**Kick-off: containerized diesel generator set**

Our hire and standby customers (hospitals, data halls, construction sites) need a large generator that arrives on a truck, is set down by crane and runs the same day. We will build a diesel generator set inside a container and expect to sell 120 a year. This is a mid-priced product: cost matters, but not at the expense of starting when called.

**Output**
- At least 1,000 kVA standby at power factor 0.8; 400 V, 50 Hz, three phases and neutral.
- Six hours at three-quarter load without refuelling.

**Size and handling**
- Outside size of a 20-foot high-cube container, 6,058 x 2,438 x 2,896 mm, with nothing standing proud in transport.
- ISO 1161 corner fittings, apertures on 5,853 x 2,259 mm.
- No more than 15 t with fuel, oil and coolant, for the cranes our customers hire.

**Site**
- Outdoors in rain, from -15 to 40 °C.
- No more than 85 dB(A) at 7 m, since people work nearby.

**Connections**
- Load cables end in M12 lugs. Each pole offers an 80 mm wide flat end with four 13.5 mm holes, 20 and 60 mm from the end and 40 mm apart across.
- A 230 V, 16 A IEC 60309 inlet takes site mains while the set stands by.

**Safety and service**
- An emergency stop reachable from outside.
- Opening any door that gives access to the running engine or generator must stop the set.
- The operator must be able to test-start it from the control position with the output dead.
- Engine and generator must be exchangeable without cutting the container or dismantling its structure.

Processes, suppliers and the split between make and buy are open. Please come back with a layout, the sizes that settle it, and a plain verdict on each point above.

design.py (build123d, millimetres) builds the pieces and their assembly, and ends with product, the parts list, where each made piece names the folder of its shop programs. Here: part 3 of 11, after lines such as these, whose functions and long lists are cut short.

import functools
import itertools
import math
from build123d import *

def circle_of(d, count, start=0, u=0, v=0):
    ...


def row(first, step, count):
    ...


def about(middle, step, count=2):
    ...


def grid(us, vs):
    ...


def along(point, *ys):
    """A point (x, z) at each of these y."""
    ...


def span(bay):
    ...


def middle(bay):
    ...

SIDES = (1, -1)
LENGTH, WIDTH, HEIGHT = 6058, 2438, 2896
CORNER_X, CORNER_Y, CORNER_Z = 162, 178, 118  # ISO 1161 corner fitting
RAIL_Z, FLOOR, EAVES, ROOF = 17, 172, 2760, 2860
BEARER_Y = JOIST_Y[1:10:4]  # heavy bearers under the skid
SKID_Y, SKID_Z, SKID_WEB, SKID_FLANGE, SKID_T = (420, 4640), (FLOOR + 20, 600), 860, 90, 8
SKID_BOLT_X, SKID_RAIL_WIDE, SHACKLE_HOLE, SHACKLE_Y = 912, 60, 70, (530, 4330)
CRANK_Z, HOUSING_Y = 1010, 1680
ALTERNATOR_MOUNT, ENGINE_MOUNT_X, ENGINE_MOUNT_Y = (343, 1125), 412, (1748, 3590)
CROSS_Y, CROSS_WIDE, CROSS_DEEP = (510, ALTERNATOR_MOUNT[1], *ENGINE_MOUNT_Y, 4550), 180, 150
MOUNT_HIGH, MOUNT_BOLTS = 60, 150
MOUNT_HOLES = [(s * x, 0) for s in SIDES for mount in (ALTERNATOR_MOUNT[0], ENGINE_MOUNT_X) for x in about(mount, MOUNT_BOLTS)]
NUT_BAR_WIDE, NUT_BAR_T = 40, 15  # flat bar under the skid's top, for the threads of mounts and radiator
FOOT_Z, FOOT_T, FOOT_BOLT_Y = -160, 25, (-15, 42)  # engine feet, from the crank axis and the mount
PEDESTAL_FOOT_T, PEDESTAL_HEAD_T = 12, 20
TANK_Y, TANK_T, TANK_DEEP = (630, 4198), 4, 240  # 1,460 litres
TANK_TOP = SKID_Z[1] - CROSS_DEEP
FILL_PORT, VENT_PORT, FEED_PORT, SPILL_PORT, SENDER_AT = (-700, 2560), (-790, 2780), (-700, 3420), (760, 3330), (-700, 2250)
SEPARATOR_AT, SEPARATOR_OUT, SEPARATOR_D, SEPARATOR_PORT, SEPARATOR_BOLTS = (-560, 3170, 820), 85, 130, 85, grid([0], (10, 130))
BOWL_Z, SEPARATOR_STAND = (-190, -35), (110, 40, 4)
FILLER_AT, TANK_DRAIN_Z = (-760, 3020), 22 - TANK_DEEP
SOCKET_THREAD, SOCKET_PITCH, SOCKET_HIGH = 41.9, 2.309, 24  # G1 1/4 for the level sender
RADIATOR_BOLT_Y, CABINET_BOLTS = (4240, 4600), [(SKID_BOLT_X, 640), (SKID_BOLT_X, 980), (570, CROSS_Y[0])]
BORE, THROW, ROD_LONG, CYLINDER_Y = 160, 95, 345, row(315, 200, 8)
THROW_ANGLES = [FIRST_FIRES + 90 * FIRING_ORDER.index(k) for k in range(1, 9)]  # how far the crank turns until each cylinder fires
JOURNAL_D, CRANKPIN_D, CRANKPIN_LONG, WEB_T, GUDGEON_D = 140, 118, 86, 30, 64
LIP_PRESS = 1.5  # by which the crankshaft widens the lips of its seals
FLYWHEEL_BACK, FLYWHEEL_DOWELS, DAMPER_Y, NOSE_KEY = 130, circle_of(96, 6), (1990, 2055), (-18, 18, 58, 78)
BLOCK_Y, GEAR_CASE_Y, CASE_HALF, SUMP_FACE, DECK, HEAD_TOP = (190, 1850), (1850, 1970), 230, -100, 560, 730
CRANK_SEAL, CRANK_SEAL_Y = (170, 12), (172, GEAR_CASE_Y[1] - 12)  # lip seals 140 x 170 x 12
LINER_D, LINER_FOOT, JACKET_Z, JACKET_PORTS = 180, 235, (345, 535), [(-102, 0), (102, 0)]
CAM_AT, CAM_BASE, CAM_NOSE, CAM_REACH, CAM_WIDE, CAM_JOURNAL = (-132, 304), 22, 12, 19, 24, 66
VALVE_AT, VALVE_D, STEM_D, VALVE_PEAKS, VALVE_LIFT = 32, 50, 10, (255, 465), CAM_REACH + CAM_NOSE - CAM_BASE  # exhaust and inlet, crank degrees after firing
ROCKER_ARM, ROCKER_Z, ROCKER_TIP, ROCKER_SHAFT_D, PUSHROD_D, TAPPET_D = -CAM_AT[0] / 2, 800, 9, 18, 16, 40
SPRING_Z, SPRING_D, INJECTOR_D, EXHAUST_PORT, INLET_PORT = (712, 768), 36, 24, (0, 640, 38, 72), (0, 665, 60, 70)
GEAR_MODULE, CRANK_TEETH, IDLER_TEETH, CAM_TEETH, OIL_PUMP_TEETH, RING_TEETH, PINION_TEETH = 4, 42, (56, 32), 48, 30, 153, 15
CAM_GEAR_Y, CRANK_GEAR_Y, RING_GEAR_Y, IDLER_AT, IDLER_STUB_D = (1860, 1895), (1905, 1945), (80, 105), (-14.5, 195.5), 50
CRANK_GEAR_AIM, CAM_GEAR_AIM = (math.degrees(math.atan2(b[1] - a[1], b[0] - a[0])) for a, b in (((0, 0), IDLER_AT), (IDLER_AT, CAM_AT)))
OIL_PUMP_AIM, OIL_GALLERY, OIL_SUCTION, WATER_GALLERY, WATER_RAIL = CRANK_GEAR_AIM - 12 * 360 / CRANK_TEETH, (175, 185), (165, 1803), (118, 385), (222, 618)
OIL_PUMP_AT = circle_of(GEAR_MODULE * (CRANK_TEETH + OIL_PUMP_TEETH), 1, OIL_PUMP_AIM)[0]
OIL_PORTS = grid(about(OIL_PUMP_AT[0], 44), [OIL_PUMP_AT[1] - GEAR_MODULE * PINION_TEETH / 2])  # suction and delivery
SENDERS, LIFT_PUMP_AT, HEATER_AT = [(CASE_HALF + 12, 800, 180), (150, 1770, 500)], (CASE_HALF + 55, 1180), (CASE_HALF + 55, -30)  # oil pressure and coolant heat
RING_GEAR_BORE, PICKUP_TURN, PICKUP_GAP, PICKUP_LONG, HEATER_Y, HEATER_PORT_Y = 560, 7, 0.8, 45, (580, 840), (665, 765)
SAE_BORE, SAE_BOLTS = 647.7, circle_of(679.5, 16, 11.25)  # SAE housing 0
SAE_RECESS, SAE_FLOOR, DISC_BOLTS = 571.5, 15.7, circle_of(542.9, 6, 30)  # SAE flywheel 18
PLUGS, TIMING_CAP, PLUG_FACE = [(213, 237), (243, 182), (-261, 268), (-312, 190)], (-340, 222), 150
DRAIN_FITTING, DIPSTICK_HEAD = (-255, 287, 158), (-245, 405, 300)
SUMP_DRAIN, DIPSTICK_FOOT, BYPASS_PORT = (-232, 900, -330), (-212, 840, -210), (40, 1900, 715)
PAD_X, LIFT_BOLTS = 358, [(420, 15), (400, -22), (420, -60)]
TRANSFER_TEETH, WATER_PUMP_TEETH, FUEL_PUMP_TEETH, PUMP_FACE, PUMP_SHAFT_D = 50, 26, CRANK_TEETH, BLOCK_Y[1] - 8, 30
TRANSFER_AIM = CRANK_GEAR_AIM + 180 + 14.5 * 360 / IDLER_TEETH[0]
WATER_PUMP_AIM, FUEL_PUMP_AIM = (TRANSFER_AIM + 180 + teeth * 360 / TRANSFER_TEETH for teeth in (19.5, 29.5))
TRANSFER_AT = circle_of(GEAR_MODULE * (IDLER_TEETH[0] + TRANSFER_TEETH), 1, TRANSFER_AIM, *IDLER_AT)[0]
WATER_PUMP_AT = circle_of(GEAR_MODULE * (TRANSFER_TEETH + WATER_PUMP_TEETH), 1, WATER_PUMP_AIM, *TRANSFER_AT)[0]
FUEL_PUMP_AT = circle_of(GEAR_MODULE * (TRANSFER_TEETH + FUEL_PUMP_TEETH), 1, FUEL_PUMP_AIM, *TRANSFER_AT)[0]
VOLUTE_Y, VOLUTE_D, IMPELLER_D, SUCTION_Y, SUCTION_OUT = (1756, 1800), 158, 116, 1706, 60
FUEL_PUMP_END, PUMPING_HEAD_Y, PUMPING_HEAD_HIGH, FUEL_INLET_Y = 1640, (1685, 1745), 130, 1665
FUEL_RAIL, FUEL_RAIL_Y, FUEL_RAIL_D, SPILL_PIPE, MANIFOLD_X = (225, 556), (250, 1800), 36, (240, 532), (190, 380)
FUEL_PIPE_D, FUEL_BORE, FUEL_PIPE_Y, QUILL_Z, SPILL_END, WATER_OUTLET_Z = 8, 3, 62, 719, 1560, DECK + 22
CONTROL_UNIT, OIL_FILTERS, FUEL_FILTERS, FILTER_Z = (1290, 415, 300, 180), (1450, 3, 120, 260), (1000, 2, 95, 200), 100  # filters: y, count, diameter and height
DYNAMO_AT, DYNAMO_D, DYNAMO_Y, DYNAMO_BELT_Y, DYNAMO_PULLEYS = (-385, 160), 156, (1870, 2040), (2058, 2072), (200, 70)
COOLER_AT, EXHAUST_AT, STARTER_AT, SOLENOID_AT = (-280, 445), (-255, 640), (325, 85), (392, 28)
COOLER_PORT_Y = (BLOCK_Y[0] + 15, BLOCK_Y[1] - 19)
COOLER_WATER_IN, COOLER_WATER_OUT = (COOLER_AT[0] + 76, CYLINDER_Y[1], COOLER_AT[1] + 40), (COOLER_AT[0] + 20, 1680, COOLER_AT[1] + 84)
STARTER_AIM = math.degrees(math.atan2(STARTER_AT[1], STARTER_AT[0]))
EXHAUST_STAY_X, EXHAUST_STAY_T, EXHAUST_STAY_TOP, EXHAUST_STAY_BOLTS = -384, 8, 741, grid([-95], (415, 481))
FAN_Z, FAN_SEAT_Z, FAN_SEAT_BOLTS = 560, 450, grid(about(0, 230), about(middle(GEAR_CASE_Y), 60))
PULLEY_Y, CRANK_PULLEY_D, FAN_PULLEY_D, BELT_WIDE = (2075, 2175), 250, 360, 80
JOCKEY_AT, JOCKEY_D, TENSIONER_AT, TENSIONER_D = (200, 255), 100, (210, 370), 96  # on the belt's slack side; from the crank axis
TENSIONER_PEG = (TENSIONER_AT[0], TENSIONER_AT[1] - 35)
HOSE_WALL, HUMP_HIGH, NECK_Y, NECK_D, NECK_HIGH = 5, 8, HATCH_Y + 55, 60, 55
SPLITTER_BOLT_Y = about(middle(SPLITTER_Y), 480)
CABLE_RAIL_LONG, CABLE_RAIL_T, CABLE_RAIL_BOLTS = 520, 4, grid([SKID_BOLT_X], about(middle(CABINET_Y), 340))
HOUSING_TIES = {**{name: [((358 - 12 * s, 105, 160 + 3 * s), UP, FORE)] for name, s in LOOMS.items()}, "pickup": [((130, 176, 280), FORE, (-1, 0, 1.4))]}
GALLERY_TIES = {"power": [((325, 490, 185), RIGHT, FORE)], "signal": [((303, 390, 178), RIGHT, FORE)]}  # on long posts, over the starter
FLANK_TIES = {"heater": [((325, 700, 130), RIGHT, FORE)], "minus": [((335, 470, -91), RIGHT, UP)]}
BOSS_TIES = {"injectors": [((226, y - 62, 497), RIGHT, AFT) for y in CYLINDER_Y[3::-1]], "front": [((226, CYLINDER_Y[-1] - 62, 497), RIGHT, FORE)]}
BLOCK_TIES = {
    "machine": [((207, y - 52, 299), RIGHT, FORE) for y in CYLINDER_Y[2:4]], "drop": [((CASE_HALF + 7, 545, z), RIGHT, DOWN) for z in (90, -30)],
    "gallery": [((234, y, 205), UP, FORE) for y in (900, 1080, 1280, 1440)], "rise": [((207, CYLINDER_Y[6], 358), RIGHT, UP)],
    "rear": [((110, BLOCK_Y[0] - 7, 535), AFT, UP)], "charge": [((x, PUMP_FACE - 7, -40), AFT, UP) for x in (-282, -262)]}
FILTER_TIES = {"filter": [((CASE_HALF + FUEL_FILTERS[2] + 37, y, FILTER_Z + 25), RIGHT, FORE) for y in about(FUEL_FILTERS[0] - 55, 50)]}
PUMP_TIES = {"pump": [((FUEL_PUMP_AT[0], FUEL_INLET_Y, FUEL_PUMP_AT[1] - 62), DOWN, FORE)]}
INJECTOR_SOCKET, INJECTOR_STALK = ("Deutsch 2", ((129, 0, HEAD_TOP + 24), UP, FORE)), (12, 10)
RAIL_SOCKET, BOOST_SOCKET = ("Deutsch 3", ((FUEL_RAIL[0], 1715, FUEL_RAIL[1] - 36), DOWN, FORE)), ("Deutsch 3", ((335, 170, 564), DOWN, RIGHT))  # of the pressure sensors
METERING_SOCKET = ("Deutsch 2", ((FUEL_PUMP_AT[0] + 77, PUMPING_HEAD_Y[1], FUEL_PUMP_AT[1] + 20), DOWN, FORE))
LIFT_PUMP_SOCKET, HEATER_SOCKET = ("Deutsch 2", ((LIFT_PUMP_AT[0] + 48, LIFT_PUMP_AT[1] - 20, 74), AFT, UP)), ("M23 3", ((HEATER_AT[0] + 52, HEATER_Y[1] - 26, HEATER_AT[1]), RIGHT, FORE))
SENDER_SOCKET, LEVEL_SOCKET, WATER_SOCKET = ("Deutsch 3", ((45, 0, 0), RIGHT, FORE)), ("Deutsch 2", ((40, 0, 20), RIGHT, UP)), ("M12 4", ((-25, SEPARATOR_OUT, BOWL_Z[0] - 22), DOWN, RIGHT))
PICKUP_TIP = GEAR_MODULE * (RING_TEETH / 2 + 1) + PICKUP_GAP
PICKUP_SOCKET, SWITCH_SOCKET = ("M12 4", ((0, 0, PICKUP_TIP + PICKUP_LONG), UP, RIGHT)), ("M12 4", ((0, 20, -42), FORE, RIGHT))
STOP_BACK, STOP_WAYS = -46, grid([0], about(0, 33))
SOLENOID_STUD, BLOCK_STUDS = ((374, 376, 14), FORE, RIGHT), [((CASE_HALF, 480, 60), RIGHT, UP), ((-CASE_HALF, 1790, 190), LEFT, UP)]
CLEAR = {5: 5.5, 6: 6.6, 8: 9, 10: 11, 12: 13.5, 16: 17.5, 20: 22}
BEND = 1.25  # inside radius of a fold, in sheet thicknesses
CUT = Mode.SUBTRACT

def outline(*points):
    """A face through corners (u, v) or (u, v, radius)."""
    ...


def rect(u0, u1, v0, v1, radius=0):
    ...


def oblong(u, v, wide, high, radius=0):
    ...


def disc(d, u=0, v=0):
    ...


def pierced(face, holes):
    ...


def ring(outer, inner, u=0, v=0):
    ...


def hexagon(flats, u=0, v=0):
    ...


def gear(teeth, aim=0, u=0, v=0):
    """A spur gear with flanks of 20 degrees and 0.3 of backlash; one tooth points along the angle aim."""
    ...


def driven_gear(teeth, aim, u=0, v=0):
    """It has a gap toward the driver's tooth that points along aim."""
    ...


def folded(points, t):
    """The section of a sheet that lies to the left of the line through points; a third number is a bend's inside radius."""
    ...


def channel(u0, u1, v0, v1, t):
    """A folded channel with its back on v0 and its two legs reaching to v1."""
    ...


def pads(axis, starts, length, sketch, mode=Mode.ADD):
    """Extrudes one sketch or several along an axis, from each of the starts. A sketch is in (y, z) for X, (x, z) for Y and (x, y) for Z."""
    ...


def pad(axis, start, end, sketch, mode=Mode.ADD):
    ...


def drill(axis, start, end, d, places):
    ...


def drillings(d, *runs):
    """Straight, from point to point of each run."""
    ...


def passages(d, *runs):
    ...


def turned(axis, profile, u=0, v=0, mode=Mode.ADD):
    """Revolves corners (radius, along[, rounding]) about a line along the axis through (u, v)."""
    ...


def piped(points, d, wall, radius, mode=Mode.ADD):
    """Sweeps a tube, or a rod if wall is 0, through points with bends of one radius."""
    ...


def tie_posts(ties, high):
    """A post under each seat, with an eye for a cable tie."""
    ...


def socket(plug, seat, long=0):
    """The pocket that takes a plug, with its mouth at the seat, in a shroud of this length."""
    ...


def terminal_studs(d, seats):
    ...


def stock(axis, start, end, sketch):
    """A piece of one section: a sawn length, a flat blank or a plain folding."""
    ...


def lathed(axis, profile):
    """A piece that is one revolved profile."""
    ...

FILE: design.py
def make_stop_switch():
    """22 mm device; z = 0 is the face of the panel."""
    with BuildPart() as switch:
        turned("Z", [(6, 14), (14, 14), (14, 2), (30, 2), (30, 0), (11, 0), (11, -40), (0, -40), (0, -5), (6, -5)])
        pad("Z", -2, 0, rect(-1.6, 1.6, 10, 12.8))
    return switch.part


def make_stop_contact():
    with BuildPart() as contact:
        pad("Z", STOP_BACK, -2, pierced(oblong(0, 0, 32, 44, 3), [disc(22)]))
        drill("Z", STOP_BACK, STOP_BACK + 8, 4, STOP_WAYS)
    return contact.part


def make_stop_button():
    with BuildPart() as button:
        turned("Z", [(0, 0), (5.9, 0), (5.9, 19), (20, 19), (20, 30, 7), (0, 32)])
    return button.part


# ---------------------------------------------------------------- skid and tank
def make_skid_rail():
    """Set and attenuator slide in on it from the far end."""
    with BuildPart() as rail:
        pad("Y", SKID_Y[0], LENGTH - CORNER_Y, rect(*about(0, SKID_RAIL_WIDE), FLOOR, SKID_Z[0]))
        drill("Z", FLOOR, SKID_Z[0], 16, grid([0], BEARER_Y))
        drill("Z", FLOOR, SKID_Z[0], 12, grid([0], SPLITTER_BOLT_Y))
    return rail.part


def make_skid_beam():
    half = span(SKID_Z) / 2
    with BuildPart() as beam:
        pad("Y", *SKID_Y, folded([(SKID_FLANGE, half), (0, half), (0, -half), (SKID_FLANGE, -half)], SKID_T))
        drill("Z", -half, half, CLEAR[16], grid([SKID_BOLT_X - SKID_WEB], BEARER_Y))
        drill("X", 0, SKID_T, SHACKLE_HOLE, grid(SHACKLE_Y, [0]))
        drill("Z", -half, half, CLEAR[12], grid([SKID_BOLT_X - SKID_WEB], RADIATOR_BOLT_Y))
        drill("Z", -half, half, 8, [(x - SKID_WEB, y) for x, y in CABINET_BOLTS[:2] + CABLE_RAIL_BOLTS])
    return beam.part


def make_skid_bearer():
    with BuildPart() as bearer:
        pad("X", -SKID_WEB, SKID_WEB, channel(*about(0, CROSS_WIDE), 0, -CROSS_DEEP, SKID_T))
        drill("Z", -SKID_T, 0, CLEAR[12], MOUNT_HOLES)
        drill("Z", -SKID_T, 0, 8, [(CABINET_BOLTS[2][0], 0)])
    return bearer.part


def nut_bar(holes):
    ends = [end for values in zip(*holes) for end in (min(values) - NUT_BAR_WIDE / 2, max(values) + NUT_BAR_WIDE / 2)]
    return stock("Z", -SKID_T - NUT_BAR_T, -SKID_T, pierced(rect(*ends), [disc(12, *p) for p in holes]))


def make_mount_bar():
    return nut_bar(MOUNT_HOLES)


def make_sole_bar():
    return nut_bar(grid([0], RADIATOR_BOLT_Y))


def make_tank_trough():
    return stock("Y", *TANK_Y, channel(-SKID_WEB, SKID_WEB, -TANK_DEEP - 2 * TANK_T, -TANK_T, TANK_T))


def tank_section():
    half, floor = SKID_WEB - TANK_T, -TANK_DEEP - TANK_T
    return outline((-half, -TANK_T), (-half, floor, BEND * TANK_T), (half, floor, BEND * TANK_T), (half, -TANK_T))


def make_tank_end():
    return stock("Y", -TANK_T / 2, TANK_T / 2, pierced(tank_section(), [disc(34, 0, TANK_DRAIN_Z)]))


def make_far_tank_end():
    return stock("Y", -TANK_T / 2, TANK_T / 2, tank_section())


def make_tank_baffle():
    with BuildPart() as baffle:
        pad("Y", -TANK_T / 2, TANK_T / 2, tank_section())
        drill("Y", -TANK_T, TANK_T, 120, grid(about(0, 420, 4), (-TANK_T, -TANK_DEEP - TANK_T)))
    return baffle.part


def make_tank_lid():
    with BuildPart() as lid:
        pad("Z", -TANK_T, 0, rect(-SKID_WEB, SKID_WEB, *TANK_Y))
        drill("Z", -TANK_T, 0, 25.2, [VENT_PORT, FEED_PORT, SPILL_PORT])
        drill("Z", -TANK_T, 0, 38.2, [FILL_PORT])
        drill("Z", -TANK_T, 0, 43, [SENDER_AT])
        drill("Z", -TANK_T, 0, NECK_D - 10, [FILLER_AT])
    return lid.part


def make_tank_nipple(dip):
    with BuildPart() as nipple:
        turned("Z", [(9, -dip), (12.5, -dip), (12.5, 0), (22, 0), (22, 18), (12.5, 18), (12.5, 60), (9, 60)])
    return nipple.part


def make_overfill_valve():
    """A hose nipple with a float valve under it, which shuts the filler at 95% of the tank."""
    with BuildPart() as valve:
        turned("Z", [(0, -110), (19, -110, 4), (19, 0), (26, 0), (26, 18), (12.5, 18), (12.5, 60), (9, 60), (9, -32), (0, -32)])
        drill("X", -20, 20, 16, [(0, -20)])
    return valve.part


def make_separator_stand():
    wide, deep, t = SEPARATOR_STAND
    with BuildPart() as stand:
        pad("Z", TANK_TOP - SEPARATOR_AT[2], SEPARATOR_BOLTS[-1][1] + 30, channel(*about(0, wide), 0, -deep, t))
        drill("Y", -t, 0, CLEAR[10], SEPARATOR_BOLTS)
    return stand.part


def make_water_separator():
    """Fuel enters at +x and is spun by the cone, which throws the water into the bowl; it rises through the element, and leaves by the middle tube at -x."""
    r, y, rim, bowl = SEPARATOR_D / 2, SEPARATOR_OUT, BOWL_Z[1], separator_bowl()
    with BuildPart() as separator:
        turned("Z", [(0, rim), (r + 8, rim), (r + 8, 30, 6), (r, 30), (r, 270), (r + 4, 270), (r + 4, 284, 6), (8, 292), (8, 320), (0, 320)], 0, y)
        pad("X", -45, 45, disc(10, y, 312))
        pad("Y", 0, y - r + 6, oblong(0, 70, 44, 170, 10))
        turned("Z", [(16, rim), (r - 4, rim), (r - 4, 262), (52, 262), (52, 40), (16, 40)], 0, y, CUT)
        pad("X", -SEPARATOR_PORT, SEPARATOR_PORT, disc(24, y))
        turned("Z", [(0, rim), (16, rim), (16, rim - 25), (44, rim - 60), (40, rim - 60), (0, rim - 30)], 0, y)
        passages(12, [(SEPARATOR_PORT, y, 0), (8, y, 0), (8, y, rim - 45)], [(-SEPARATOR_PORT, y, 0), (-8, y, 0), (-8, y, 50)])
        drill("Z", 46, 256, 36, [(0, y)])
        drill("Y", 0, 18, 10, SEPARATOR_BOLTS)
        add(bowl)
    return separator.part

def separator_bowl():
    """With its drain cock and water probe."""
    r, (floor, rim) = SEPARATOR_D / 2, BOWL_Z
    with BuildPart() as bowl:
        turned("Z", [(0, floor - 30), (7, floor - 30), (7, floor - 22), (14, floor - 22), (14, floor - 10), (9, floor - 10), (9, floor), (r - 8, floor, 24), (r, rim), (r - 4, rim),
                     (r - 12, floor + 5, 20), (0, floor + 5)], 0, SEPARATOR_OUT)
        pad("Z", floor - 22, floor + 22, disc(12, -25, SEPARATOR_OUT))
        socket(*WATER_SOCKET, 12)
    return bowl.part


def make_filler_neck():
    return stock("Z", 0, 3 * NECK_HIGH, ring(NECK_D, NECK_D - 10))


def make_sender_socket():
    return stock("Z", -SOCKET_HIGH, 0, ring(54, SOCKET_THREAD))


def make_level_sender():
    r = SOCKET_THREAD / 2
    with BuildPart() as sender:
        turned("Z", [(0, -250), (7, -250), (7, -220), (18, -220), (18, -185), (7, -185), (7, -20), (r, -20), (r, 0), (24, 0), (24, 28, 4), (0, 28)])
        pad("Z", 0, 10, hexagon(55))
        socket(*LEVEL_SOCKET, 22)
    return sender.part


def make_mount():
    with BuildPart() as mount:
        pad("Z", 0, 5, outline((-135, 0, 20), (0, -76, 62), (135, 0, 20), (0, 76, 62)))
        turned("Z", [(0, 5), (48, 5), (48, 16), (58, 16), (56, MOUNT_HIGH, 16), (8, MOUNT_HIGH), (8, 25), (0, 25)])
        drill("Z", 0, 5, CLEAR[12], grid(about(0, MOUNT_BOLTS), [0]))
    return mount.part


def make_pedestal():
    return stock("Z", SKID_Z[1] + MOUNT_HIGH + PEDESTAL_FOOT_T, CRANK_Z + FOOT_Z - PEDESTAL_HEAD_T, folded([(38, 60), (-38, 60), (-38, -60), (38, -60)], SKID_T))


def make_pedestal_foot():
    return stock("Z", 0, PEDESTAL_FOOT_T, pierced(oblong(0, 0, 90, 134, 8), [disc(CLEAR[16])]))


def make_pedestal_head():
    return stock("Z", -PEDESTAL_HEAD_T, 0, pierced(oblong(0, 0, 90, 134, 8), [disc(16, 0, y) for y in FOOT_BOLT_Y]))


# ---------------------------------------------------------------- engine, bought complete
def gear_case_outline():
    return outline((-290, FOOT_Z), (290, FOOT_Z), (290, 10, 40), (445, 60, 50), (445, FAN_SEAT_Z, 100), (-290, FAN_SEAT_Z, 120))


def crankcase_door():
    corners = [(-62, 72), (62, -72)]
    with BuildPart() as door:
        pad("X", -8, 0, [disc(176), *(disc(40, *c) for c in corners)])
        turned("X", [(0, -8), (80, -8), (78, -18), (70, -18), (66, -9), (50, -9), (47, -28, 5), (0, -28)])
        pad("X", -19, -8, [Rot(0, 0, a) * oblong(0, 0, 146, 10) for a in (0, 60, 120)])
        pad("X", -18, -8, [hexagon(19, *c) for c in corners])
    return door.part


def cam_cover():
    with BuildPart() as cover:
        pad("X", -14, 0, oblong(0, 0, 192, 108, 12))
        pad("X", -22, -14, [oblong(0, 0, 110, 76, 10), *(hexagon(13, y, z) for y, z in grid(about(0, 160), about(0, 76)))])
    return cover.part


def filter_ports(bank):
    """Inlet and outlet (y, z) on the back of a filter head."""
    y, count, d, _ = bank
    return list(zip(about(y, count * (d + 15) - 70), (FILTER_Z + 14, FILTER_Z + 32)))


def oil_ways():
    """Drillings from the pump to the filters, from the filters across to the cooler, and from the cooler back to the gallery."""
    x, (rear, front), ((y0, z0), (y1, z1)) = CASE_HALF - 13, COOLER_PORT_Y, filter_ports(OIL_FILTERS)
    low, flank = OIL_PORTS[1][1], (-160, COOLER_AT[1])
    return [[*along(OIL_PORTS[1], front), (x, front, low), (x, y0, low), (x, y0, z0), (CASE_HALF, y0, z0)],
            [(CASE_HALF, y1, z1), (x, y1, z1), (x, front, z1), *along(flank, front), (-185, front, flank[1])],
            [(-185, rear, flank[1]), *along(flank, rear), *along(OIL_GALLERY, rear)]]


def make_engine_block():
    flank = [(-CASE_HALF, SUMP_FACE), (CASE_HALF, SUMP_FACE), (CASE_HALF, 195, 15), (150, 245, 25), (150, DECK), (-185, DECK), (-185, 362), (-205, 352), (-205, 235), (-CASE_HALF, 225)]
    webs, door, cover = about(middle(CYLINDER_Y[::7]), 200, 9), crankcase_door(), cam_cover()
    with BuildPart() as hollows:  # of one cylinder: crankcase, bore, water jacket and tappet bores; the wet liner is drawn as one with the block
        pad("Y", -75, 75, outline((-205, SUMP_FACE), (205, SUMP_FACE), (205, 130), (92, LINER_FOOT), (-92, LINER_FOOT), (-205, 130)))
        pad("Z", 170, LINER_FOOT, disc(LINER_D))
        pad("Z", LINER_FOOT, DECK, disc(BORE))
        pad("Z", *JACKET_Z, pierced(oblong(0, 0, 220, 192, 90), [disc(LINER_D)]))
        pad("Z", JACKET_Z[1], DECK, [disc(12, *p) for p in JACKET_PORTS])
        pad("Z", 150, DECK, [disc(PUSHROD_D + 0.2, CAM_AT[0], s * VALVE_AT) for s in SIDES])
        pad("Z", CAM_AT[1], CAM_AT[1] + CAM_BASE + VALVE_LIFT + 36, [disc(TAPPET_D + 0.2, CAM_AT[0], s * VALVE_AT) for s in SIDES])
    ways = [  # for coolant and oil
        *drillings(36, along(WATER_GALLERY, BLOCK_Y[0] + 12, VOLUTE_Y[1] + 5)), *drillings(12, [(x, *COOLER_WATER_IN[1:]) for x in (-185, -100)]),
        *(way for d, y in ((32, middle(VOLUTE_Y) - 8), *grid([14], HEATER_PORT_Y)) for way in drillings(d, [(x, y, WATER_GALLERY[1]) for x in (WATER_GALLERY[0], 200)])),
        *drillings(22, along(OIL_GALLERY, BLOCK_Y[0] + 5, webs[-1] + 4), along(OIL_PORTS[0], OIL_SUCTION[1], BLOCK_Y[1]), along(OIL_PORTS[1], COOLER_PORT_Y[1] - 9, BLOCK_Y[1])),
        *drillings(18, [*along(OIL_PORTS[0], OIL_SUCTION[1]), (OIL_SUCTION[0] + 9, OIL_SUCTION[1], SUMP_FACE - 10)], [(x, *DRAIN_FITTING[1:]) for x in (DRAIN_FITTING[0] - 9, -150)]),
        *drillings(16, *oil_ways()), *drillings(14, along(DRAIN_FITTING[::2], DRAIN_FITTING[1] - 110, DRAIN_FITTING[1])),
        *drillings(12, *(along(OIL_GALLERY, y) + along((0, 0), y) for y in webs), *([(x, y, z), (x - 62, y, z)] for x, y, z in SENDERS))]
    with BuildPart() as fittings:  # of the left flank and the sump's flange, and for the wiring
        pad("X", -CASE_HALF - 18, -CASE_HALF, [ring(34, 14, y, -62) for y in webs] + [ring(22, 10, y, -60) for y in CYLINDER_Y])
        pad("X", DRAIN_FITTING[0] - 14, -CASE_HALF, hexagon(32, *DRAIN_FITTING[1:]))
        pad("Y", DRAIN_FITTING[1] - 110, DRAIN_FITTING[1], disc(26, *DRAIN_FITTING[::2]))
        pad("X", -233, -227, outline((310, 356), (310, 333), (337, 333), (337, 302), (375, 302), (400, 245, 10), (430, 250, 10), (412, 305), (374, 356)))  # holds the dipstick's tube
        pad("X", -CASE_HALF - 10, -CASE_HALF, [pierced(oblong(y, 172, 48, 104, 22), [oblong(y, 172, 24, 44, 10)]) for y in webs[1:-1]])
        pad("X", -CASE_HALF - 17, -CASE_HALF - 10, [hexagon(14, *p) for p in grid(webs[1:-1], about(172, 72))])
        pad("Z", SUMP_FACE - 8, SUMP_FACE, [hexagon(16, *p) for p in grid(about(0, 2 * CASE_HALF - 4), CYLINDER_Y)])
        terminal_studs(8, BLOCK_STUDS)
        for ties, high in ((GALLERY_TIES | FLANK_TIES, 100), (BOSS_TIES, 30), (BLOCK_TIES, 12)):
            tie_posts(ties, high)
    with BuildPart() as block:
        pad("Y", *BLOCK_Y, [outline(*flank), rect(-CASE_HALF - 12, CASE_HALF + 12, SUMP_FACE, SUMP_FACE + 18), rect(200, CASE_HALF + 12, 165, 195, 6)])
        pad("Y", PUMP_FACE, BLOCK_Y[1], gear_case_outline())
        pad("X", CASE_HALF, CASE_HALF + 20, oblong(250, 140, 60, 40, 6))
        pad("Z", 230, DECK - 40, [outline((140, y - 26), (176, y - 11, 9), (176, y + 11, 9), (140, y + 26)) for y in about(middle(webs[::8]), 100, 17)])
        pad("Y", CYLINDER_Y[0] - 20, PUMP_FACE, disc(64, 150, 262))
        pad("Y", *BLOCK_Y, [disc(JOURNAL_D + 0.2), disc(CAM_JOURNAL + 0.2, *CAM_AT)], CUT)
        drill("Y", PUMP_FACE, BLOCK_Y[1], PUMP_SHAFT_D + 10, [WATER_PUMP_AT, FUEL_PUMP_AT])
        pad("X", 150, 184, [disc(60, y, 358) for y in CYLINDER_Y] + [oblong(y - 48, 258, 54, 112, 26) for y in CYLINDER_Y])
        pad("X", 150, 200, [face for y in CYLINDER_Y for face in (disc(42, y, 358), ring(38, 8, y - 62, 485), ring(36, 8, y - 52, 288))])
        pad("X", 184, 194, [hexagon(27, y - 48, 238) for y in CYLINDER_Y])
        add([fittings.part, *(Pos(x, y, z) * part for y in CYLINDER_Y for part, x, z in ((door, -CASE_HALF, 52), (cover, -205, 294)))])
        add([Pos(0, y, 0) * hollows.part for y in CYLINDER_Y], mode=CUT)
        add(ways, mode=CUT)
    return block.part


def injector_outside():
    return [(0, DECK), (5, DECK), (5, DECK + 36), (INJECTOR_D / 2, DECK + 44), (INJECTOR_D / 2, HEAD_TOP)]


def make_cylinder_head():
    """The exhaust valves lie toward the flywheel; their port leaves between the two pushrods."""
    valves, throat, (out, into) = grid(*[about(0, 2 * VALVE_AT)] * 2), VALVE_D / 2 - 3, (port[2] / 2 for port in (EXHAUST_PORT, INLET_PORT))
    pocket = lathed("Z", [(0, DECK), (VALVE_D / 2 + 0.5, DECK), (VALVE_D / 2 + 0.5, DECK + 2.5), (throat, DECK + 6), (throat, 660), (STEM_D / 2 + 0.05, 660),
                          (STEM_D / 2 + 0.05, HEAD_TOP), (0, HEAD_TOP)])
    with BuildPart() as head:
        pad("Z", DECK, HEAD_TOP, rect(-180, 150, -98, 98, 14))
        pad("Z", HEAD_TOP, HEAD_TOP + 16, [hexagon(27, x, y) for x, y in grid((-162, 128), about(0, 152))])
        pad("Y", -21.8, 21.8, outline((-ROCKER_ARM - 14, HEAD_TOP), (14 - ROCKER_ARM, HEAD_TOP), (14 - ROCKER_ARM, ROCKER_Z + 14, 14), (-ROCKER_ARM - 14, ROCKER_Z + 14, 14)))
        pad("Y", -45, 45, disc(ROCKER_SHAFT_D, -ROCKER_ARM, ROCKER_Z))
        pads("Y", (-45, 42.2), 2.8, disc(24, -ROCKER_ARM, ROCKER_Z))
        add([Pos(x, y, 0) * pocket for x, y in valves], mode=CUT)
        pad("Z", *about(*EXHAUST_PORT[1::2]), outline((56, -56, 20), (56, -16), (-62, -16), (-100, out), (-180, out), (-180, -out), (-115, -out), (-75, -56)), CUT)
        pad("Z", *about(*INLET_PORT[1::2]), outline((-56, 56, 20), (-56, 16), (64, 16), (90, -into), (150, -into), (150, into), (100, 56)), CUT)
        pad("Z", DECK + 12, DECK + 32, pierced(oblong(0, 0, 230, 170, 30), [disc(30), *(disc(56, *p) for p in valves)]), CUT)  # water space
        passages(12, *([(x, y, DECK), (x, y, DECK + 12)] for x, y in JACKET_PORTS), [(110, 0, WATER_OUTLET_Z), (150, 0, WATER_OUTLET_Z)])
        drill("X", 0, 150, FUEL_PIPE_D + 1, [(0, QUILL_Z)])
        pad("Z", SPRING_Z[0], HEAD_TOP, [oblong(0, s * VALVE_AT, 2 * VALVE_AT + SPRING_D + 2, SPRING_D + 2, SPRING_D / 2 + 1) for s in SIDES], CUT)
        drill("Z", DECK, HEAD_TOP, PUSHROD_D + 0.2, [(CAM_AT[0], s * VALVE_AT) for s in SIDES])
        turned("Z", [*injector_outside(), (0, HEAD_TOP)], mode=CUT)
    return head.part


def make_fuel_injection():
    """Pump and common rail with its pressure sensor, the pipes between them and to the eight injectors, and the spill pipe."""
    (x, z), (y0, y1), (u, v), wall = FUEL_RAIL, FUEL_RAIL_Y, FUEL_PUMP_AT, (FUEL_PIPE_D - FUEL_BORE) / 2
    pump = Pos(u, 0, v) * fuel_pump()
    with BuildPart() as injector:
        turned("Z", [*injector_outside(), (17, HEAD_TOP), (17, HEAD_TOP + 14), (13, HEAD_TOP + 14), (13, HEAD_TOP + 55, 3), (0, HEAD_TOP + 55)])
        piped([(x - 10, FUEL_PIPE_Y, z), (168, FUEL_PIPE_Y, z), (168, FUEL_PIPE_Y, QUILL_Z), (168, 0, QUILL_Z), (8, 0, QUILL_Z)], FUEL_PIPE_D, wall, 14)
        drill("X", 0, 14, FUEL_BORE, [(0, QUILL_Z)])
        drill("Z", DECK + 2, QUILL_Z + 4, FUEL_BORE + 1, [(0, 0)])
        pad("X", 0, INJECTOR_SOCKET[1][0][0], rect(*about(0, INJECTOR_STALK[0]), HEAD_TOP, HEAD_TOP + INJECTOR_STALK[1]))  # its socket stands outside the rocker cover
        socket(*INJECTOR_SOCKET, 24)
    with BuildPart() as injection:
        turned("Y", [(0, y0 - 58), (13, y0 - 58, 4), (13, y0 - 46), (20, y0 - 46), (20, y0 - 10), (12, y0 - 10), (12, y0), (FUEL_RAIL_D / 2, y0), (FUEL_RAIL_D / 2, y1), (0, y1)], x, z)
        pads("Y", CYLINDER_Y[::2], 26, outline((150, DECK - 36), (x + 24, DECK - 36), (x + 24, z + 6), (150, DECK - 8)))
        for y in PUMPING_HEAD_Y:
            piped([(u, y, v + PUMPING_HEAD_HIGH), (u, y, z), (x + 10, y, z)], FUEL_PIPE_D, wall, 30)
        piped([(SPILL_PIPE[0], y0 - 66, z + 4), *along(SPILL_PIPE, y0 - 66, SPILL_END)], 10, 1.5, 14)
        drill("X", x, x + 20, FUEL_BORE, grid(PUMPING_HEAD_Y, [z]))
        socket(*RAIL_SOCKET, 22)
        add(pump)
        socket(*METERING_SOCKET, 20)
        tie_posts(PUMP_TIES, 12)
        add([Pos(0, y, 0) * injector.part for y in CYLINDER_Y])
        add(drillings(10, along(FUEL_RAIL, y0 + 5, y1 - 10)) + drillings(FUEL_BORE, *([(x - 20, y + FUEL_PIPE_Y, z), (x, y + FUEL_PIPE_Y, z)] for y in CYLINDER_Y)), mode=CUT)
    return injection.part


def fuel_pump():
    """High-pressure pump with two heads and a metering valve."""
    with BuildPart() as pump:
        pad("Y", PUMP_FACE - 16, PUMP_FACE, oblong(0, 0, 140, 140, 24))
        pad("Y", PUMP_FACE - 25, PUMP_FACE - 16, [hexagon(18, *p) for p in circle_of(150, 4, 45)])
        pad("Y", FUEL_PUMP_END, PUMP_FACE, disc(90))
        pad("Y", FUEL_PUMP_END + 8, PUMPING_HEAD_Y[1] + 38, rect(-55, 55, -55, 85, 16))
        pad("Z", 85, PUMPING_HEAD_HIGH - 16, [oblong(0, y, 72, 52, 10) for y in PUMPING_HEAD_Y])
        pad("Z", PUMPING_HEAD_HIGH - 16, PUMPING_HEAD_HIGH, [hexagon(22, 0, y) for y in PUMPING_HEAD_Y])
        pad("X", 55, 95, [disc(16, FUEL_INLET_Y, 60), disc(40, PUMPING_HEAD_Y[1], 55)])
        drill("Y", FUEL_PUMP_END + 10, PUMP_FACE, PUMP_SHAFT_D + 0.1, [(0, 0)])
        pads("Y", [y - 12.2 for y in PUMPING_HEAD_Y], 24.4, disc(66), CUT)
        drill("Z", 0, PUMPING_HEAD_HIGH, FUEL_BORE, grid([0], PUMPING_HEAD_Y))
        passages(9, [(95, FUEL_INLET_Y, 60), (0, FUEL_INLET_Y, 60), (0, PUMPING_HEAD_Y[1] + 8, 60)])
    return pump.part


def make_fuel_pump_shaft():
    with BuildPart() as shaft:
        pad("Y", FUEL_PUMP_END + 12, CRANK_GEAR_Y[0], disc(PUMP_SHAFT_D))
        for y, side in zip(PUMPING_HEAD_Y, SIDES):
            pad("Y", *about(y, 24), disc(50, 0, 7 * side))
        pad("Y", *CRANK_GEAR_Y, driven_gear(FUEL_PUMP_TEETH, FUEL_PUMP_AIM))
    return shaft.part


def cam_lobes():
    """Where each lobe lies along the camshaft, and how far its nose has to turn until it is uppermost."""
    return [(y + offset, (fires + peak) / 2) for y, fires in zip(CYLINDER_Y, THROW_ANGLES) for offset, peak in zip(about(0, 2 * VALVE_AT), VALVE_PEAKS)]


def cam_lift(angle):
    return max(0, CAM_REACH * math.cos(math.radians(angle)) + CAM_NOSE - CAM_BASE)


def rocker_tilt(lift):
    return math.degrees(math.asin(lift / ROCKER_ARM))


def make_camshaft():
    slope = math.asin((CAM_BASE - CAM_NOSE) / CAM_REACH)
    apex = CAM_BASE / math.sin(slope)
    heel = (apex + CAM_BASE) * math.tan(slope)
    lobe = outline((-heel, -CAM_BASE, CAM_BASE), (heel, -CAM_BASE, CAM_BASE), (0, apex, CAM_NOSE))
    with BuildPart() as shaft:
        pad("Y", BLOCK_Y[0] + 0.2, CAM_GEAR_Y[0], disc(2 * CAM_BASE - 4))
        pads("Y", row(CYLINDER_Y[0] - 120, 200, 9), 40, disc(CAM_JOURNAL))
        extrude([Plane.XZ.offset(-y - CAM_WIDE / 2) * (Rot(0, 0, -angle) * lobe) for y, angle in cam_lobes()], amount=CAM_WIDE, dir=(0, -1, 0))
        pad("Y", *CAM_GEAR_Y, driven_gear(CAM_TEETH, CAM_GEAR_AIM))
        pad("Y", BLOCK_Y[1] + 0.2, CAM_GEAR_Y[0], disc(CAM_JOURNAL + 20))
    return shaft.part


def make_crank_gear():
    return stock("Y", *CRANK_GEAR_Y, pierced(gear(CRANK_TEETH, CRANK_GEAR_AIM), [disc(JOURNAL_D)]))


def make_idler_gear():
    with BuildPart() as idler:
        pad("Y", *CRANK_GEAR_Y, driven_gear(IDLER_TEETH[0], CRANK_GEAR_AIM))
        pad("Y", *CAM_GEAR_Y, gear(IDLER_TEETH[1], CAM_GEAR_AIM))
        pad("Y", GEAR_CASE_Y[0] + 0.2, GEAR_CASE_Y[1] - 15.2, disc(90))
        drill("Y", *GEAR_CASE_Y, IDLER_STUB_D + 0.1, [(0, 0)])
    return idler.part


def make_transfer_gear():
    """Takes the drive from the idler to the water pump and the fuel pump."""
    with BuildPart() as wheel:
        pad("Y", *CRANK_GEAR_Y, driven_gear(TRANSFER_TEETH, TRANSFER_AIM))
        pad("Y", GEAR_CASE_Y[0] + 0.2, GEAR_CASE_Y[1] - 15.2, disc(80))
        drill("Y", *GEAR_CASE_Y, IDLER_STUB_D + 0.1, [(0, 0)])
    return wheel.part


def make_pushrod():
    """With its tappet."""
    foot, top = CAM_AT[1] + CAM_BASE, ROCKER_Z - ROCKER_TIP
    return lathed("Z", [(0, foot), (TAPPET_D / 2, foot), (TAPPET_D / 2, foot + 35), (PUSHROD_D / 2, foot + 35), (PUSHROD_D / 2, top), (0, top)])


def make_rocker():
    with BuildPart() as rocker:
        pad("Y", -6, 6, [outline((-ROCKER_ARM, -5), (0, -11), (ROCKER_ARM, -5), (ROCKER_ARM, 5), (0, 13), (-ROCKER_ARM, 5)), *(disc(2 * ROCKER_TIP, s * ROCKER_ARM) for s in SIDES)])
        pad("Y", -10, 10, disc(30))
        drill("Y", -10, 10, ROCKER_SHAFT_D + 0.1, [(0, 0)])
    return rocker.part


def make_valve_pair():
    """Two valves with their spring retainers, under one bridge."""
    r, stem, retainer, top = VALVE_D / 2, STEM_D / 2, SPRING_Z[1], ROCKER_Z - ROCKER_TIP
    with BuildPart() as pair:
        for s in SIDES:
            turned("Z", [(0, DECK), (r, DECK), (r, DECK + 3), (r - 4, DECK + 7), (stem, DECK + 14), (stem, retainer), (SPRING_D / 2, retainer), (SPRING_D / 2, retainer + 4),
                         (stem, retainer + 4), (stem, retainer + 8), (0, retainer + 8)], s * VALVE_AT)
        pad("Y", -8, 8, outline((-40, retainer + 6), (40, retainer + 6), (40, top - 9), (8, top), (-8, top), (-40, top - 9)))
    return pair.part


def make_valve_springs(lift):
    """Two springs on their seat."""
    with BuildPart() as springs:
        pad("Z", SPRING_Z[0], SPRING_Z[1] - lift, [ring(SPRING_D, SPRING_D - 9, s * VALVE_AT) for s in SIDES])
        pad("Z", SPRING_Z[0], SPRING_Z[0] + 1.5, oblong(0, 0, 2 * VALVE_AT - SPRING_D + 6, 12))
    return springs.part


def make_oil_pump():
    """Gear pump; its two pinions lie one above the other."""
    (x, z), apart = OIL_PUMP_AT, GEAR_MODULE * PINION_TEETH
    chamber = apart + 2 * GEAR_MODULE + 0.4
    with BuildPart() as pump:
        pad("Y", GEAR_CASE_Y[0], CRANK_GEAR_Y[0] - 0.2, oblong(x, z - apart / 2, 92, 92 + apart, 46))
        pad("Y", *about(middle(CAM_GEAR_Y), span(CAM_GEAR_Y) + 0.2), oblong(x, z - apart / 2, chamber, chamber + apart, chamber / 2), CUT)
        drill("Y", GEAR_CASE_Y[0] + 2, CRANK_GEAR_Y[0], 20.1, [(x, z), (x, z - apart)])
        drill("Y", GEAR_CASE_Y[0], CAM_GEAR_Y[0], 20, OIL_PORTS)
    return pump.part


def make_oil_pump_wheel():
    with BuildPart() as wheel:
        pad("Y", *CRANK_GEAR_Y, driven_gear(OIL_PUMP_TEETH, OIL_PUMP_AIM))
        pad("Y", GEAR_CASE_Y[0] + 3, CRANK_GEAR_Y[0], disc(20))
        pad("Y", *CAM_GEAR_Y, gear(PINION_TEETH, -90))
    return wheel.part


def make_oil_pump_pinion():
    with BuildPart() as pinion:
        pad("Y", GEAR_CASE_Y[0] + 3, CRANK_GEAR_Y[0] - 1, disc(20))
        pad("Y", *CAM_GEAR_Y, driven_gear(PINION_TEETH, -90))
    return pinion.part


def make_sender():
    with BuildPart() as sender:
        pad("X", 0, 10, hexagon(22))
        turned("X", [(0, -30), (6, -30), (6, 10), (10, 10), (10, 30), (0, 30)])
        socket(*SENDER_SOCKET, 17)
    return sender.part


def make_speed_pickup():
    with BuildPart() as pickup:
        pad("Z", PICKUP_TIP, PICKUP_TIP + PICKUP_LONG, disc(16))
        pad("Z", 327, 333, hexagon(24))
        socket(*PICKUP_SOCKET, 12)
    return pickup.part


def make_fuel_filters():
    """With the electric lift pump on their head."""
    bank = Pos(CASE_HALF, 0, 0) * make_filter_bank(FUEL_FILTERS, True)
    with BuildPart() as pump:
        turned("Z", [(0, -20), (12, -20), (12, 10), (42, 10, 8), (42, 50), (50, 50), (50, 60), (42, 60), (42, 95, 12), (10, 95), (10, 120), (0, 120)], *LIFT_PUMP_AT)
        pad("X", CASE_HALF, LIFT_PUMP_AT[0], oblong(LIFT_PUMP_AT[1], 32, 60, 30, 8))
        pad("X", CASE_HALF, CASE_HALF + 5, rect(LIFT_PUMP_AT[1] - 100, LIFT_PUMP_AT[1] - 20, 22, FILTER_Z + 40))
        add(bank)
        turned("Z", [(0, -20), (6, -20), (6, 16), (37, 16), (37, 88), (5, 88), (5, 120), (0, 120)], *LIFT_PUMP_AT, CUT)
        pad("Z", 22, 82, disc(60, *LIFT_PUMP_AT))
        pad("Z", 22, 36, oblong(*LIFT_PUMP_AT, 78, 6))
        socket(*LIFT_PUMP_SOCKET, 30)
        tie_posts(FILTER_TIES, 12)
    return pump.part


def make_jacket_heater():
    x, z = HEATER_AT
    with BuildPart() as heater:
        turned("Y", [(0, HEATER_Y[0]), (40, HEATER_Y[0], 12), (40, HEATER_Y[1], 12), (0, HEATER_Y[1])], x, z)
        pad("X", CASE_HALF, x, [oblong(y, z, 30, 40) for y in about(middle(HEATER_Y), 160)])
        drill("Y", HEATER_Y[0] + 8, HEATER_Y[1] - 40, 72, [HEATER_AT])
        drill("Z", z, z + 40, 14, grid([x], HEATER_PORT_Y))
        piped([*along((x - 18, z), HEATER_Y[1] - 30, HEATER_Y[0] + 25), *along((x + 18, z), HEATER_Y[0] + 25, HEATER_Y[1] - 30)], 9, 0, 16)  # element
        socket(*HEATER_SOCKET, 16)
    return heater.part


def make_rocker_cover():
    with BuildPart() as cover:
        pad("Z", 0, 108, rect(-152, 108, -84, 84, 45))
        fillet(cover.edges().group_by(Axis.Z)[-1], 22)
        pad("Z", 0, 92, rect(-144, 100, -76, 76, 37), CUT)
        pad("X", 0, 108, rect(*about(0, INJECTOR_STALK[0]), 0, INJECTOR_STALK[1]), CUT)
    return cover.part


def make_sump():
    y0, y1, (x, y) = BLOCK_Y[0] + 15, BLOCK_Y[1] - 10, OIL_SUCTION
    with BuildPart() as sump:
        pad("X", -212, 212, outline((y0, SUMP_FACE), (y0 + 85, -400, 130), (y1 - 30, -400, 130), (y1, SUMP_FACE)))
        fillet([e for e in sump.edges() if abs(e.center().X) > 200 and e.center().Z < SUMP_FACE - 1], 45)
        pad("X", -190, 190, outline((y0 + 12, SUMP_FACE), (y0 + 97, -385, 118), (y1 - 42, -385, 118), (y1 - 12, SUMP_FACE)), CUT)
        pad("X", SUMP_DRAIN[0], -200, hexagon(36, *SUMP_DRAIN[1:]))
        pad("X", SUMP_DRAIN[0], -180, [disc(18, *SUMP_DRAIN[1:]), disc(6, *DIPSTICK_FOOT[1:])], CUT)
        piped([(x, y, SUMP_FACE), (x, y, -160), (x, y - 120, -345), (x, middle(BLOCK_Y), -345)], 32, 3, 70)
        pad("Z", -385, -320, pierced(oblong(x - 50, middle(BLOCK_Y) - 70, 140, 140, 10), [oblong(x - 50, middle(BLOCK_Y) - 70, 136, 136, 8)]))  # strainer
        drill("Y", middle(BLOCK_Y) - 4, middle(BLOCK_Y), 26, [(x, -345)])
    return sump.part


def make_flywheel_housing():
    """With the rear feet and their lifting plates, the cover of the spare starter seat, and the bracket of the exhaust stay."""
    y, spare = ENGINE_MOUNT_Y[0] - HOUSING_Y, [(-348, 80), (-266, 20)]
    with BuildPart() as foot:
        pad("Y", 2, 22, outline((PAD_X - 10, FOOT_Z), (455, FOOT_Z), (455, 110, 40), (400, 135, 30), (PAD_X - 10, 135)))
        pad("Y", 2, 135, outline((0, -130), (325, -110, 30), (370, FOOT_Z), (455, FOOT_Z), (455, FOOT_Z + FOOT_T), (388, FOOT_Z + FOOT_T, 10), (PAD_X, -90, 20), (PAD_X, -30), (PAD_X + 8, -25),
                                 (PAD_X + 8, 45), (384, 50), (384, 98), (PAD_X - 10, 125), (0, 125)))
        pad("Y", 22, 33, [hexagon(27, *p) for p in LIFT_BOLTS])
        pad("Y", -16, 2, pierced(outline((382, -78), (505, -68, 45), (660, 178, 36), (598, 228, 36), (450, 75), (382, 60)), [disc(36, 607, 174)]))
        drill("Y", 2, 22, 34, [(410, -104)])
        drill("Z", FOOT_Z, FOOT_Z + FOOT_T, CLEAR[16], [(ENGINE_MOUNT_X, y + v) for v in FOOT_BOLT_Y])
    with BuildPart() as housing:
        turned("Y", [(0, 0), (356, 0), (356, 22, 4), (329, 22), (326, 120, 60), (250, BLOCK_Y[0], 20), (0, BLOCK_Y[0])])
        add([foot.part, foot.part.mirror(Plane.YZ)])
        loft([Plane.XZ.offset(-at) * rect(-half, half, -105, 118, 25) for at, half in ((135, PAD_X - 14), (BLOCK_Y[0], CASE_HALF + 14))], ruled=True)
        pad("Y", 135, BLOCK_Y[0], disc(132, *STARTER_AT))
        pad("Y", RING_GEAR_Y[0] - 10, 135, disc(84, *STARTER_AT))
        pad("Y", 135, 172, [disc(104, -296, 68), *(disc(34, *p) for p in spare)])
        pad("Y", 172, 188, [hexagon(17, *p) for p in spare])
        pad("Y", 100, PLUG_FACE, [outline((180, 247, 16), (225, 270, 16), (274, 172, 16), (228, 150)), outline((-215, 160), (-372, 160, 20), (-372, 322, 20), (-235, 322, 20), (-190, 230))])
        pad("X", -372, -345, outline((100, 250), (100, 322), (30, 335), (-60, 440), (-130, 440), (-130, 390), (-60, 372)))
        pad("X", EXHAUST_STAY_X, -345, rect(-125, -70, 395, 500, 12))
        drill("X", EXHAUST_STAY_X, -345, 12, EXHAUST_STAY_BOLTS)
        pad("Y", PLUG_FACE, PLUG_FACE + 22, [hexagon(22, -345, 290), disc(26, -318, 256), disc(16, -285, 232)])
        turned("Y", [(0, 0), (SAE_BORE / 2, 0), (SAE_BORE / 2, 12), (313, 12), (313, 112), (245, 172), (JOURNAL_D / 2 + 1, 172), (JOURNAL_D / 2 + 1, 200), (0, 200)], mode=CUT)
        drill("Y", CRANK_SEAL_Y[0], CRANK_SEAL_Y[0] + CRANK_SEAL[1], CRANK_SEAL[0], [(0, 0)])
        drill("Y", 0, 26, 12, SAE_BOLTS)
        drill("Y", RING_GEAR_Y[0] - 2, BLOCK_Y[0], 72, [STARTER_AT])
        drill("Y", PLUG_FACE - 10, PLUG_FACE, 14, [*PLUGS, TIMING_CAP])
        add(Rot(0, PICKUP_TURN, 0) * Solid.make_cylinder(8, 340, Plane((0, middle(RING_GEAR_Y), 0))), mode=CUT)
        tie_posts(HOUSING_TIES, 55)
    return housing.part


def make_blanking_plug(d, high):
    return lathed("Y", [(0, -10), (7, -10), (7, 0), (d / 2, 0), (d / 2, high, 1.5), (5, high), (5, 1), (0, 1)])

def make_crank_seal():
    (outside, wide), r = CRANK_SEAL, JOURNAL_D / 2
    return lathed("Y", [(outside / 2, 0), (outside / 2, wide), (r + 3, wide), (r - LIP_PRESS, 4), (r - LIP_PRESS, 2), (r + 4, 1), (r + 6, wide - 3), (outside / 2 - 3, wide - 3), (outside / 2 - 3, 0)])


def make_gear_case():
    """With the front feet, the oil filler and the crankcase breather."""
    y, (back, front), filler, breather = ENGINE_MOUNT_Y[1] - HOUSING_Y, GEAR_CASE_Y, (-240, middle(GEAR_CASE_Y)), (-345, middle(GEAR_CASE_Y))
    room = outline((-120, -146, 40), (230, -146, 30), (230, 55, 30), (432, 78, 45), (432, 438, 92), (200, 438, 30), (170, 408, 30), (-260, 408, 100), (-260, 180, 60))
    with BuildPart() as case:
        pad("Y", back, front, [gear_case_outline(), rect(-455, 455, FOOT_Z, FOOT_Z + FOOT_T)])
        turned("Z", [(0, 380), (26, 380), (26, 510), (33, 510), (33, 532, 5), (0, 532)], *filler)
        turned("Z", [(0, 262), (48, 262, 12), (48, 400, 12), (0, 400)], *breather)
        pad("X", breather[0], -280, disc(44, breather[1], 300))
        pad("Y", back, front - 15, pierced(room, [disc(IDLER_STUB_D, *at) for at in (IDLER_AT, TRANSFER_AT)]), CUT)
        drill("Z", 330, 520, 38, [filler])
        drill("Z", 270, 392, 84, [breather])
        drill("X", breather[0], -250, 30, [(breather[1], 300)])
        drill("X", breather[0] - 50, breather[0], 18, [(breather[1], 370)])
        drill("Y", back, front, JOURNAL_D + 2, [(0, 0)])
        drill("Y", CRANK_SEAL_Y[1], front, CRANK_SEAL[0], [(0, 0)])
        drill("Z", FOOT_Z, FOOT_Z + FOOT_T, CLEAR[16], [(s * ENGINE_MOUNT_X, y + v) for s in SIDES for v in FOOT_BOLT_Y])
        drill("Z", FAN_SEAT_Z - 35, FAN_SEAT_Z, 16, FAN_SEAT_BOLTS)
        drill("Y", front - 15, front, 12, [TENSIONER_AT])
        drill("Y", front - 10, front, 10, [TENSIONER_PEG])
    return case.part


def crankpin(angle):
    return THROW * math.sin(math.radians(angle)), THROW * math.cos(math.radians(angle))


def gudgeon_z(angle):
    x, z = crankpin(angle)
    return z + math.sqrt(ROD_LONG ** 2 - x ** 2)


def make_crankshaft():
    web, half = outline((-75, THROW + 70, 60), (-80, 0), (-125, -95, 15), (0, -175, 150), (125, -95, 15), (80, 0), (75, THROW + 70, 60)), CRANKPIN_LONG / 2
    with BuildPart() as throw:
        pad("Y", -half, half, disc(CRANKPIN_D, 0, THROW))
        pads("Y", (-half - WEB_T, half), WEB_T, web)
    with BuildPart() as crank:
        pad("Y", FLYWHEEL_BACK, PULLEY_Y[1], disc(JOURNAL_D))
        pad("Y", FLYWHEEL_BACK - 50, FLYWHEEL_BACK, [disc(24, *p) for p in FLYWHEEL_DOWELS])
        pad("Y", DAMPER_Y[0], PULLEY_Y[1], rect(*NOSE_KEY))
        pad("Z", -JOURNAL_D, JOURNAL_D, [oblong(0, y, 2 * JOURNAL_D, CRANKPIN_LONG) for y in CYLINDER_Y], CUT)
        add([Pos(0, y, 0) * Rot(0, angle, 0) * throw.part for y, angle in zip(CYLINDER_Y, THROW_ANGLES)])
        passages(10, *([(-0.8 * x, y - 102, -0.8 * z), (1.7 * x, y + 2, 1.7 * z)] for y, (x, z) in zip(CYLINDER_Y, map(crankpin, THROW_ANGLES))))  # oil from each journal to its pin
    return crank.part


def make_flywheel():
    with BuildPart() as wheel:
        turned("Y", [(0, 45), (150, 45), (150, SAE_FLOOR), (SAE_RECESS / 2, SAE_FLOOR), (SAE_RECESS / 2, 8), (300, 8), (300, RING_GEAR_Y[0]), (RING_GEAR_BORE / 2, RING_GEAR_Y[0]),
                     (RING_GEAR_BORE / 2, FLYWHEEL_BACK), (0, FLYWHEEL_BACK)])
        pad("Y", *RING_GEAR_Y, pierced(gear(RING_TEETH, STARTER_AIM), [disc(RING_GEAR_BORE - 10)]))  # the starter's ring gear, shrunk on
        drill("Y", FLYWHEEL_BACK - 52, FLYWHEEL_BACK, 24, FLYWHEEL_DOWELS)
        drill("Y", SAE_FLOOR, SAE_FLOOR + 32, 16, DISC_BOLTS)
    return wheel.part


def belt_seat(d):
    (y0, y1), (a, b) = PULLEY_Y, about(middle(PULLEY_Y), BELT_WIDE + 2)
    return [(d / 2 + 7, y0), (d / 2 + 7, a), (d / 2, a), (d / 2, b), (d / 2 + 7, b), (d / 2 + 7, y1)]


def make_crank_pulley():
    """With the torsional damper."""
    y0, y1 = DAMPER_Y
    with BuildPart() as pulley:
        turned("Y", [(JOURNAL_D / 2, y0), (205, y0, 6), (205, y1, 6), *grid([DYNAMO_PULLEYS[0] / 2], (y1, PULLEY_Y[0])), *belt_seat(CRANK_PULLEY_D), (JOURNAL_D / 2, PULLEY_Y[1])])
        pad("Y", y0, PULLEY_Y[1], rect(*NOSE_KEY), CUT)
    return pulley.part


def make_connecting_rod():
    """An I-beam, with its cap and two bolts."""
    with BuildPart() as rod:
        pad("Y", -20, 20, outline((-60, 55), (60, 55), (34, 110, 60), (24, ROD_LONG), (-24, ROD_LONG), (-34, 110, 60)))
        pads("Y", (-20, 6), 14, outline((-22, 100, 18), (22, 100, 18), (15, ROD_LONG - 60, 13), (-15, ROD_LONG - 60, 13)), CUT)
        pad("Y", *about(0, CRANKPIN_LONG - 0.4), [disc(156), oblong(0, 0, 176, 84, 6)])
        pad("Z", -56, -42, [hexagon(22, x) for x in about(0, 148)])
        pad("Y", -30, 30, disc(96, 0, ROD_LONG))
        pad("Y", -50, 50, [disc(CRANKPIN_D + 0.2), disc(GUDGEON_D + 0.2, 0, ROD_LONG)], CUT)
    return rod.part


def make_piston():
    """With its three rings and gudgeon pin."""
    r, land = BORE / 2 - 0.1, BORE / 2 - 0.8
    rings = [p for z in (62, 76, 90) for p in ((land, z), (r, z), (r, z + 4), (land, z + 4))]
    with BuildPart() as piston:
        turned("Z", [(0, -66), (r, -66), (r, 54), (land, 54), *rings, (land, 112), (58, 112), (48, 88), (0, 102)])
        pad("Z", -66, 56, oblong(0, 0, 126, 62, 14), CUT)
        pad("Y", -40, 40, disc(GUDGEON_D))
    return piston.part
